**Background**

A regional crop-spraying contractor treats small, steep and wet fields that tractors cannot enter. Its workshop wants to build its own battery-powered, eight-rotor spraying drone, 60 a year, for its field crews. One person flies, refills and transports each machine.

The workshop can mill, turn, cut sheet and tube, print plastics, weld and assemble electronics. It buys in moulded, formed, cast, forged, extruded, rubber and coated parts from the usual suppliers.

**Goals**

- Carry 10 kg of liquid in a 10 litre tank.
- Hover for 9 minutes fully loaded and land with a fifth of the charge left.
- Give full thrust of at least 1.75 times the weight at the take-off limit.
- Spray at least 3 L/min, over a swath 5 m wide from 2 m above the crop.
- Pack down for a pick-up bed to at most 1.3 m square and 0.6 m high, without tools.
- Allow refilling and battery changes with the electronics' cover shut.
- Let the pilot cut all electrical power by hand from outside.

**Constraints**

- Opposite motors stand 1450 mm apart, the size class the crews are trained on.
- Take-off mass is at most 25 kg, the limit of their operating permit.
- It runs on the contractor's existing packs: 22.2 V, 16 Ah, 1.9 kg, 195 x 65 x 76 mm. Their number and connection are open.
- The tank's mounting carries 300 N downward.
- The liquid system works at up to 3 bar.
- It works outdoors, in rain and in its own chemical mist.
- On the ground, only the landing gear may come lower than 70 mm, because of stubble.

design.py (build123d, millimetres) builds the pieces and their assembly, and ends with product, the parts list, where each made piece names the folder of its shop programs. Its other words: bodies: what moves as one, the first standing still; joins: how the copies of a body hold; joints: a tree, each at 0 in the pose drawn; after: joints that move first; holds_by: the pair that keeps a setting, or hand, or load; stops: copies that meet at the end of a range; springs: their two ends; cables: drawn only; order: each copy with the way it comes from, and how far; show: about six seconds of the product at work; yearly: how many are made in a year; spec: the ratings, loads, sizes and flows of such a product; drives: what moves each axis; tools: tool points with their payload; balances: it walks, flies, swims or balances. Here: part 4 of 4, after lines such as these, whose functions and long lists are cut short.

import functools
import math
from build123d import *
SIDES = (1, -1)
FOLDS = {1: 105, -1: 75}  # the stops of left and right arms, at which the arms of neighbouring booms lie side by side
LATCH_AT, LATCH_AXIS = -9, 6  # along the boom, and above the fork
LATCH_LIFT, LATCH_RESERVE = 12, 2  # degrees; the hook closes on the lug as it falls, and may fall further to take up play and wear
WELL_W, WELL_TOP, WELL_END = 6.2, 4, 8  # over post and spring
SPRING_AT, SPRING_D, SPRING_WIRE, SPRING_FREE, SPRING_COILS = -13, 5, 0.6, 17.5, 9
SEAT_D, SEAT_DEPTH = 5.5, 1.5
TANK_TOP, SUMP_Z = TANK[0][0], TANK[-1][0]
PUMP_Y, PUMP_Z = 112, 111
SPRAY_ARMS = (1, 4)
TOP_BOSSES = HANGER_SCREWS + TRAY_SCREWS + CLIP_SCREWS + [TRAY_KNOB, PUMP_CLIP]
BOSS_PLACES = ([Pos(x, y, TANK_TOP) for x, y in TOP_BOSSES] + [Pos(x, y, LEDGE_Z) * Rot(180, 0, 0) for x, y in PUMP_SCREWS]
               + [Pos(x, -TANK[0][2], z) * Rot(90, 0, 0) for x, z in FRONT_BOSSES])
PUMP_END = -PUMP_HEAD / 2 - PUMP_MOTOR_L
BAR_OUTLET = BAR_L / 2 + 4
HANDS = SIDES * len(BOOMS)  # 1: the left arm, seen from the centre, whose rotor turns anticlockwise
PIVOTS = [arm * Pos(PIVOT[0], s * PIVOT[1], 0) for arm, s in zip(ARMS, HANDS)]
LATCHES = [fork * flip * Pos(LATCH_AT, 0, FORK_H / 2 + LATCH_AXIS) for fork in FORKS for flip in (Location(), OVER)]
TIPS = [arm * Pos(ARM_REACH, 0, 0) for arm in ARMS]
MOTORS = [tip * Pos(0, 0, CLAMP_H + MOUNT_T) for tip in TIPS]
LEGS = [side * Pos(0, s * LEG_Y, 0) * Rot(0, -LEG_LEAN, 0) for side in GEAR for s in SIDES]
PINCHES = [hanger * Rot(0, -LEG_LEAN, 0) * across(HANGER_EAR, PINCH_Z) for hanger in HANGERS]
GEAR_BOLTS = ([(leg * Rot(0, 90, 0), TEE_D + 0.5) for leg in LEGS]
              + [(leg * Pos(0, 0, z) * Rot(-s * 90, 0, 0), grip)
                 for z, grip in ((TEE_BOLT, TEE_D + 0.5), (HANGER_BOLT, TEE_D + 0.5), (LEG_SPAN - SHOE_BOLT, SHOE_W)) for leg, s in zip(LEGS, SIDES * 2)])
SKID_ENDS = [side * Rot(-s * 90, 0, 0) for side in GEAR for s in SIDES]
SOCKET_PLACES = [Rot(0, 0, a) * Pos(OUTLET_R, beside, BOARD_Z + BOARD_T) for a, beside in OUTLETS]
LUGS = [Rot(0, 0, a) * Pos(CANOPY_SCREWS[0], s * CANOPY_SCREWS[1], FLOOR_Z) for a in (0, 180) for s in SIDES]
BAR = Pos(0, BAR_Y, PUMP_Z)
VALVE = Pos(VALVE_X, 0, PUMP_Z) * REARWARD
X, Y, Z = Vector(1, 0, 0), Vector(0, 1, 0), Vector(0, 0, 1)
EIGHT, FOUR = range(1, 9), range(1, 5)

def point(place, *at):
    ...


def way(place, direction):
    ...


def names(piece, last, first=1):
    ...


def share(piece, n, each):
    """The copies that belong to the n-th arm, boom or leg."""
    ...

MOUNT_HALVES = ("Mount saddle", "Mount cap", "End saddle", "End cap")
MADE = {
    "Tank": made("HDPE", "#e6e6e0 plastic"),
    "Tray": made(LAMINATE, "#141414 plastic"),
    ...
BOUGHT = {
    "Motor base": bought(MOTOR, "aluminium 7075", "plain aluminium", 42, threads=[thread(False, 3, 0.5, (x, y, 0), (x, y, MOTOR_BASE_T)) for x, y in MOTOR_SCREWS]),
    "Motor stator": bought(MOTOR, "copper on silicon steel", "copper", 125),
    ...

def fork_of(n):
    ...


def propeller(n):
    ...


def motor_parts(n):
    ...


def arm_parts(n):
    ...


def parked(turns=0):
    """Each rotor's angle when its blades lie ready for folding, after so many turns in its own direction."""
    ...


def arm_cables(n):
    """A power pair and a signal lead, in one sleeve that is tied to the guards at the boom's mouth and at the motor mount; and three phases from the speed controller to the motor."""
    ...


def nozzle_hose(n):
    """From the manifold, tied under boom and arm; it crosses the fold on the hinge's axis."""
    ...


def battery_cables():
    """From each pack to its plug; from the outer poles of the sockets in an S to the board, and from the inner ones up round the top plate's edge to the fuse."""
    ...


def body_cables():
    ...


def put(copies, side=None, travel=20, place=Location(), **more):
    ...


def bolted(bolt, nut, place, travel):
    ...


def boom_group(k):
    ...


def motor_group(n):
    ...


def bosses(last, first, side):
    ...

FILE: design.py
def order():
    top = len(TOP_BOSSES)
    tank = [
        put("Tank-1"), *bosses(top, 1, Z), *bosses(top + 4, top + 1, -Z), *bosses(top + 6, top + 5, -Y), put("Outlet elbow-1", -Z, 26), put("Filler neck-1", Z), put("Tank cap-1", Z),
        put("Tray-1", Z), put("Tray washer-1", Z, 5), put(["Tray knob, nylon patch-1", *names("Tray screw, thread lock", 3)], Z), put(names("Battery pad", 2), Z),
        put(names("Cable clip", 3), Z, 10), put(names("Clip washer", 3), Z, 8), put(names("Clip screw, thread lock", 3), Z),
        put(names("Tank clamp", 4), Z), put(names("Tank washer", 4), Z), put(names("Tank screw, thread lock", 4), Z),
        {"group": "manifold", "steps": [put("Spray manifold-1"), put("Port gasket-1", -Y, 5), put("Flow meter-1", -Y, 10)]},
        {"group": "delivery", "steps": [put("Delivery hose-1"), put("Delivery clip-1", -Y, 10), put("Delivery clip-2", Y, 10)]},
        {"group": "carrier", "steps": [
            put("Pump plate-1"), put("Radar-1", -Z, 10), put(names("Radar screw, nylon patch", 2), Z, 12), put(["Pump-1", "Pump rotor-1"], -Z, 10), put("Strainer-1", -Y, 12),
            put("@delivery", Y, 90), put("@manifold", Y, 60), put(names("Bar spacer", 2), Y, 30), put(names("Bar screw, nylon patch", 2), Z, 35)]},
        put(["Valve body-1", "Valve handle-1"], -X, 12), put("@carrier", -Z, 60), put(names("Tank screw, thread lock", 8, 5), -Z, 50),
        {"group": "suction", "steps": [put("Suction hose-1"), put(names("Suction clip", 2), X, 10)]}, put("@suction", -X, 16)]
    gear = []
    for n, leg in enumerate(LEGS, 1):
        gear += [put(f"Leg-{n}", -Z, 130, leg), *bolted(f"Pinch screw-{n}", f"Pinch nut-{n}", PINCHES[n - 1], 18), put(f"Leg socket-{n}", Z, 32, leg), put(f"Skid tee-{n}", -Z, 35, leg)]
    gear += [put(names("Skid", 2), Y, 340)]
    gear += [step for n, (place, _) in enumerate(GEAR_BOLTS, 1) for step in bolted(f"Gear bolt-{n}", f"Gear nut-{n}", place, 32)]
    gear += [step for n, end in enumerate(SKID_ENDS, 1) for step in (put(f"Skid plug-{n}", Z, 14, end), put(f"Skid sleeve-{n}", Z, 165, end))]
    centre = [
        put("Status lamp-1", X, 10, LEGS[2]),
        {"group": "floor", "steps": [
            put("Bottom plate-1"), put("Edge trim-1", in_place="wound"), put(names("Boom saddle", 8), Z), put(names("Frame screw, thread lock", 16), -Z, 12), put(names("Key pin", 4), Z, 8),
            put([*names("Cable gland", 3), "Lamp gland-1"], Z, 10), put([*names("Cable gland nut", 3), "Lamp gland nut-1"], -Z, 8), put("Aerial-1", -Z, 10), put("Aerial nut-1", Z, 8),
            put(names("Battery socket", 2), Z, 15), *bolted(names("Socket screw", 4), names("Socket nut", 4), Location(), 30),
            put(names("Board spacer", 4), Z, 8),
            {"group": "board", "steps": [put("Distribution board-1"), put(names("Power socket", 10), Z, 8), put(names("Board terminal", 2), Z, 8)]}, put("@board", Z, 10),
            *bolted(names("Board screw", 4), names("Board nut", 4), Location(), 18), put(names("Cable lug", 2), Z, 8), put(names("Terminal screw, nylon patch", 2), Z, 10),
            put(["Controller pad-1", "Receiver-1", "Power module-1"], Z), put("Flight controller-1", Z)]},
        put("@floor", Z), put(names("Leg socket screw, thread lock", 8), Z, 10),
        *[step for k in FOUR for step in boom_group(k)], *[put(f"@boom {k}", Z, 30) for k in FOUR],
        put(names("Boom cap", 8), Z, 25), put(names("Boom clamp screw, thread lock", 16), Z, 32), put(names("Key pin", 8, 5), Z, 8),
        *[put(f"Power plug-{n}", X, 6, place) for n, place in enumerate(SOCKET_PLACES, 1)],
        {"group": "deck", "steps": [put("Top plate-1"), put("Antenna mast-1", Z, 10), put("Mast screw, nylon patch-1", -Z, 10), put("Satellite antenna-1", Z, 10),
                                    put("Aerial-2", Z, 10), put("Aerial nut-2", -Z, 8), put("Fuse holder-1", Z, 10), put(names("Holder screw, nylon patch", 2), -Z, 12)]},
        put("@deck", Z, 25), put(names("Frame screw, thread lock", 32, 17), Z, 12),
        put(names("Cable lug", 4, 3), Z, 8), put(names("Terminal screw, nylon patch", 4, 3), Z, 10), put("Fuse cover-1", Z, 18),
        put(names("Hose tie", 8), in_place="tied")]
    rotors = [
        *[step for n in EIGHT for step in (motor_group(n), put(f"@motor {n}", Z, 25))],
        *[step for n in EIGHT for step in (put(f"Signal plug-{n}", X, 10, TIPS[n - 1]), put(f"Supply plug-{n}", -X, 6, TIPS[n - 1]))],
        put(names("Mount cap", 8) + names("End cap", 8), -Z, 25), put(names("Mount clamp screw, thread lock", 32), -Z, 32),
        put([propeller(n) for n in EIGHT], Z, 15), put(names("Propeller cap", 8), Z, 5), put(names("Propeller screw, thread lock", 16), Z, 18)]
    cover = [
        *[{"group": f"lug {n}", "steps": [put(f"Canopy lug-{n}"), put(f"Lug insert-{n}", -Z, 10)]} for n in FOUR],
        {"group": "canopy", "steps": [put("Canopy-1"), put(names("Canopy panel", 2), Z, 10), *[put(f"@lug {n}", -X, 10, LUGS[n - 1]) for n in FOUR]]},
        put("@canopy", Z, 115), *[put(share("Thumb screw, nylon patch", k, 2), path=[[0, 0, -12], [s * 40, 0, 0]]) for k, s in enumerate(SIDES, 1)]]
    packs = [*[put(f"Battery-{n}", path=[[0, 0, 4], [0, -90, 0], [0, 0, 6], [0, -250, 0]]) for n in (2, 1)],
             put(names("Battery strap", 2), in_place="threaded"), put(names("Battery plug", 2), path=[[0, 0, -30], [60, 0, 0]])]
    return tank + gear + centre + rotors + cover + packs


product = {
    "name": "Agricultural spraying octocopter drone, 1450 mm, 10 L",
    "yearly": 60,
    "pieces": {**{name: {"folder": name.lower().replace(" ", "_"), **piece} for name, piece in MADE.items()}, **BOUGHT},
    "bodies": {
        "frame": ["Tank-1", "Bottom plate-1"],
        **{f"arm {n}": arm_parts(n) for n in EIGHT},
        **{f"rotor {n}": [*motor_parts(n)[4:], propeller(n), f"Propeller cap-{n}", *share("Propeller screw, thread lock", n, 2)] for n in EIGHT},
        **{f"latch {n}": [f"Latch-{n}"] for n in EIGHT},
        "pump rotor": ["Pump rotor-1"],
        "valve handle": ["Valve handle-1"],
    },
    "joins": [
        *[[boss, "Tank-1", "weld"] for boss in names("Tank boss", len(BOSS_PLACES))], ["Outlet elbow-1", "Tank-1", "weld"], ["Filler neck-1", "Tank-1", "weld"],
        ["Suction hose-1", "Valve body-1", "press"], ["Suction hose-1", "Strainer-1", "press"], ["Delivery hose-1", "Pump-1", "press"], ["Delivery hose-1", "Flow meter-1", "press"],
        *[[clip, f"{hose} hose-1", "clamp"] for hose in ("Suction", "Delivery") for clip in names(f"{hose} clip", 2)],
        *[join for k, n in enumerate(SPRAY_ARMS, 1) for join in (
            [f"Nozzle bracket-{k}", f"Arm-{n}", "glue"], *[[tie, f"Boom-{k}", "tie"] for tie in share("Hose tie", k, 2)], *[[tie, f"Arm-{n}", "tie"] for tie in share("Hose tie", k + 2, 2)])],
        *[join for n in FOUR for join in (
            [f"Tank clamp-{n}", f"Leg-{n}", "clamp"], [f"Leg-{n}", f"Leg socket-{n}", "glue"], [f"Leg-{n}", f"Skid tee-{n}", "glue"], [f"Skid-{fork_of(n)}", f"Skid tee-{n}", "glue"],
            [f"Skid sleeve-{n}", f"Skid-{fork_of(n)}", "glue"], [f"Skid plug-{n}", f"Skid-{fork_of(n)}", "press"], [f"Boom-{n}", f"Fork-{n}", "glue"],
            [f"Boom bung-{n}", f"Boom-{n}", "glue"], [f"Boom collar-{n}", f"Boom-{n}", "glue"],
            [f"Key pin-{n}", f"Boom saddle-{2 * n - 1}", "press"], [f"Key pin-{n + 4}", f"Boom cap-{2 * n - 1}", "press"],
            [f"Boom guide-{n}", f"Fork-{n}", "glue"], [f"Tube guard-{n}", f"Boom-{n}", "glue"], [f"Canopy lug-{n}", "Canopy-1", "glue"], [f"Lug insert-{n}", f"Canopy lug-{n}", "press"],
            [f"Boom loom tie-{n}", f"Tube guard-{n}", "tie"],
            *[[half, f"Boom-{n}", how] for half in share("Boom saddle", n, 2) + share("Boom cap", n, 2) for how in ("clamp", "glue")], *[[bush, f"Fork-{n}", "press"] for bush in share("Hinge bush", n, 4)])],
        *[join for n in EIGHT for join in (
            [f"Arm-{n}", f"Arm socket-{n}", "glue"], [f"Latch pin-{n}", f"Fork-{fork_of(n)}", "press"], [f"Lead guard-{n}", f"Motor plate-{n}", "glue"],
            *[[f"{kind} plug-{n}", f"Speed controller-{n}", "press"] for kind in ("Signal", "Phase", "Supply")],
            [f"Arm guide-{n}", f"Arm socket-{n}", "glue"], [f"Tube guard-{n + 4}", f"Arm-{n}", "glue"], [f"Arm loom tie-{n}", f"Tube guard-{n + 4}", "tie"],
            [f"Key pin-{n + 8}", f"Mount saddle-{n}", "press"], [f"Cheek bush-{n}", f"Arm socket-{n}", "glue"],
            *[[f"{half}-{n}", f"Arm-{n}", "clamp"] for half in MOUNT_HALVES])],
        *[join for n in range(1, 11) for join in ([f"Power socket-{n}", "Distribution board-1", "solder"], [f"Power plug-{n}", f"Power socket-{n}", "press"])],
        *[join for n in (1, 2) for join in (
            [f"Battery plug-{n}", f"Battery socket-{n}", "press"], [f"Battery pad-{n}", "Tray-1", "glue"], [f"Canopy panel-{n}", "Canopy-1", "glue"],
            [f"Board terminal-{n}", "Distribution board-1", "solder"],
            *[[f"Battery strap-{n}", held, "tie"] for held in names("Battery", 2)])],
        ["Controller pad-1", "Distribution board-1", "glue"], ["Flight controller-1", "Controller pad-1", "glue"], ["Receiver-1", "Bottom plate-1", "glue"],
        ["Power module-1", "Bottom plate-1", "glue"], ["Satellite antenna-1", "Antenna mast-1", "glue"], ["Status lamp-1", "Leg-3", "glue"], ["Edge trim-1", "Bottom plate-1", "glue"],
    ],
    "joints": [
        *[{"name": f"latch {n}", "type": "hinge", "on": "frame", "moves": f"latch {n}", "at": point(LATCHES[n - 1]), "axis": way(LATCHES[n - 1], -Y), "range": [0, LATCH_LIFT]} for n in EIGHT],
        # Each arm has its own latch, and its hinge's friction, about 0.7 N m, keeps it folded. Left arms are folded first.
        *[{"name": f"fold {n}", "type": "hinge", "on": "frame", "moves": f"arm {n}", "at": point(PIVOTS[n - 1]), "axis": [0, 0, s], "range": [0, FOLDS[s]],
           "after": {f"latch {n}": LATCH_LIFT, **parked()}, "holds_by": [f"Latch-{n}", f"Arm socket-{n}"]} for n, s in zip(EIGHT, HANDS)],
        *[{"name": f"rotor {n}", "type": "hinge", "on": f"arm {n}", "moves": f"rotor {n}", "at": point(MOTORS[n - 1]), "axis": [0, 0, 1]} for n in EIGHT],
        {"name": "pump", "type": "hinge", "on": "frame", "moves": "pump rotor", "at": [PUMP_END, PUMP_Y, PUMP_Z], "axis": [1, 0, 0]},
        {"name": "valve", "type": "hinge", "on": "frame", "moves": "valve handle", "at": point(VALVE), "axis": [0, 1, 0], "range": [0, 90], "holds_by": ["Valve body-1", "Valve handle-1"]},
    ],
    "stops": [
        *[{"joint": f"fold {n}", "at": at, "between": [f"Arm socket-{n}", f"Fork-{fork_of(n)}"]} for n, s in zip(EIGHT, HANDS) for at in (0, FOLDS[s])],
        *[{"joint": f"latch {n}", "at": at, "between": [f"Latch-{n}", other]} for n in EIGHT for at, other in ((0, f"Arm socket-{n}"), (LATCH_LIFT, f"Fork-{fork_of(n)}"))],
    ],
    "springs": [{"copy": f"Latch spring-{n}", "from": ["frame", point(LATCHES[n - 1], SPRING_AT, 0, -LATCH_AXIS - SEAT_DEPTH)],
                 "to": [f"latch {n}", point(LATCHES[n - 1], SPRING_AT, 0, WELL_TOP + SEAT_DEPTH)]} for n in EIGHT],
    "drives": [
        *[{"joint": f"rotor {n}", "by": [f"Motor stator-{n}", f"Motor magnet ring-{n}"], "rated": 0.9, "peak": 1.5, "speed": 7000 * 6} for n in EIGHT],
        {"joint": "pump", "by": ["Pump-1", "Pump rotor-1"], "rated": 0.15, "peak": 0.3, "speed": 3000 * 6},
    ],
    "tools": [{"on": "Tank-1", "at": [0, 0, 220], "payload_kg": 10}],
    "balances": True,
    # 44.4 V rail, 81 A in loaded hover and 216 A for seconds: two packs, joined in series by the slow 150 A fuse (a minute and a half at 216 A),
    #   through the keyed QS10 pairs under the frame, whose shrouded female halves are the packs', to the M6 terminals of the distribution board.
    #   All eight main leads are silicone, 16 mm2; they and the board carry the fuse's 150 A without end.
    #   Motors 1 to 8: one 40 A speed controller each, 27 A peak, behind its own 40 A fuse, on a 14 AWG pair with an XT30 plug at each end;
    #     pulses from the flight controller by the board's latching socket and the orange lead.
    #   Pump: its own controller, 1.4 A, on a fused XT30 socket and the black three-core cable, whose pulse core comes from the flight controller.
    #   Power module: 0.3 A, on a fused XT30 socket.
    # 5 V rail, 3 A, from the power module: flight controller, and from its ports receiver, satellite antenna, radar, flow meter and status lamp, each on one multi-core cable.
    #   The receiver's two coaxial leads go to a whip under the frame and one above the deck.
    # Stop: disarming by radio ends all pulses, which stops rotors and pump; pulling either QS10 plug, from outside, cuts all power.
    # The small plugs of the signal leads are drawn only at the speed controllers
    "cables": [c for n in EIGHT for c in arm_cables(n)] + battery_cables() + body_cables() + [nozzle_hose(n) for n in SPRAY_ARMS],
    "order": order(),
    "show": [
        {"move": {**parked(6), "pump": 6 * 360}, "seconds": 3, "steady": True},
        {"move": {f"latch {n}": LATCH_LIFT for n in EIGHT}, "seconds": 0.3},
        {"move": {f"fold {n}": FOLDS[1] for n in EIGHT[0::2]}, "seconds": 1},
        {"move": {f"fold {n}": FOLDS[-1] for n in EIGHT[1::2]}, "seconds": 0.7},
        {"move": {f"fold {n}": 0 for n in EIGHT[1::2]}, "seconds": 0.6},
        {"move": {f"fold {n}": 0 for n in EIGHT[0::2]}, "seconds": 0.9},
        {"move": {f"latch {n}": 0 for n in EIGHT}, "seconds": 0.3},
    ],
    "spec": {
        "grams": 10500 + 2 * 1900,
        "volts": 44.4, "watts": 3600, "run_hours": 0.15,
        "use": "outdoor, wet", "rpm": 5000,
        "loads": [{"on": "Motor plate-1", "newtons": 60, "way": [0, 0, 1], "at": point(MOTORS[0])}, {"on": "Tank-1", "newtons": 300, "way": [0, 0, -1]}],
        "flows": [{"of": "water", "bar": 3, "in": [0, 0, SUMP_Z - 5], "out": point(BAR, BAR_OUTLET - 2, 0, 0), "open": {"valve": 0}, "shut": {"valve": 90}, "bore": 3}],
    },
}
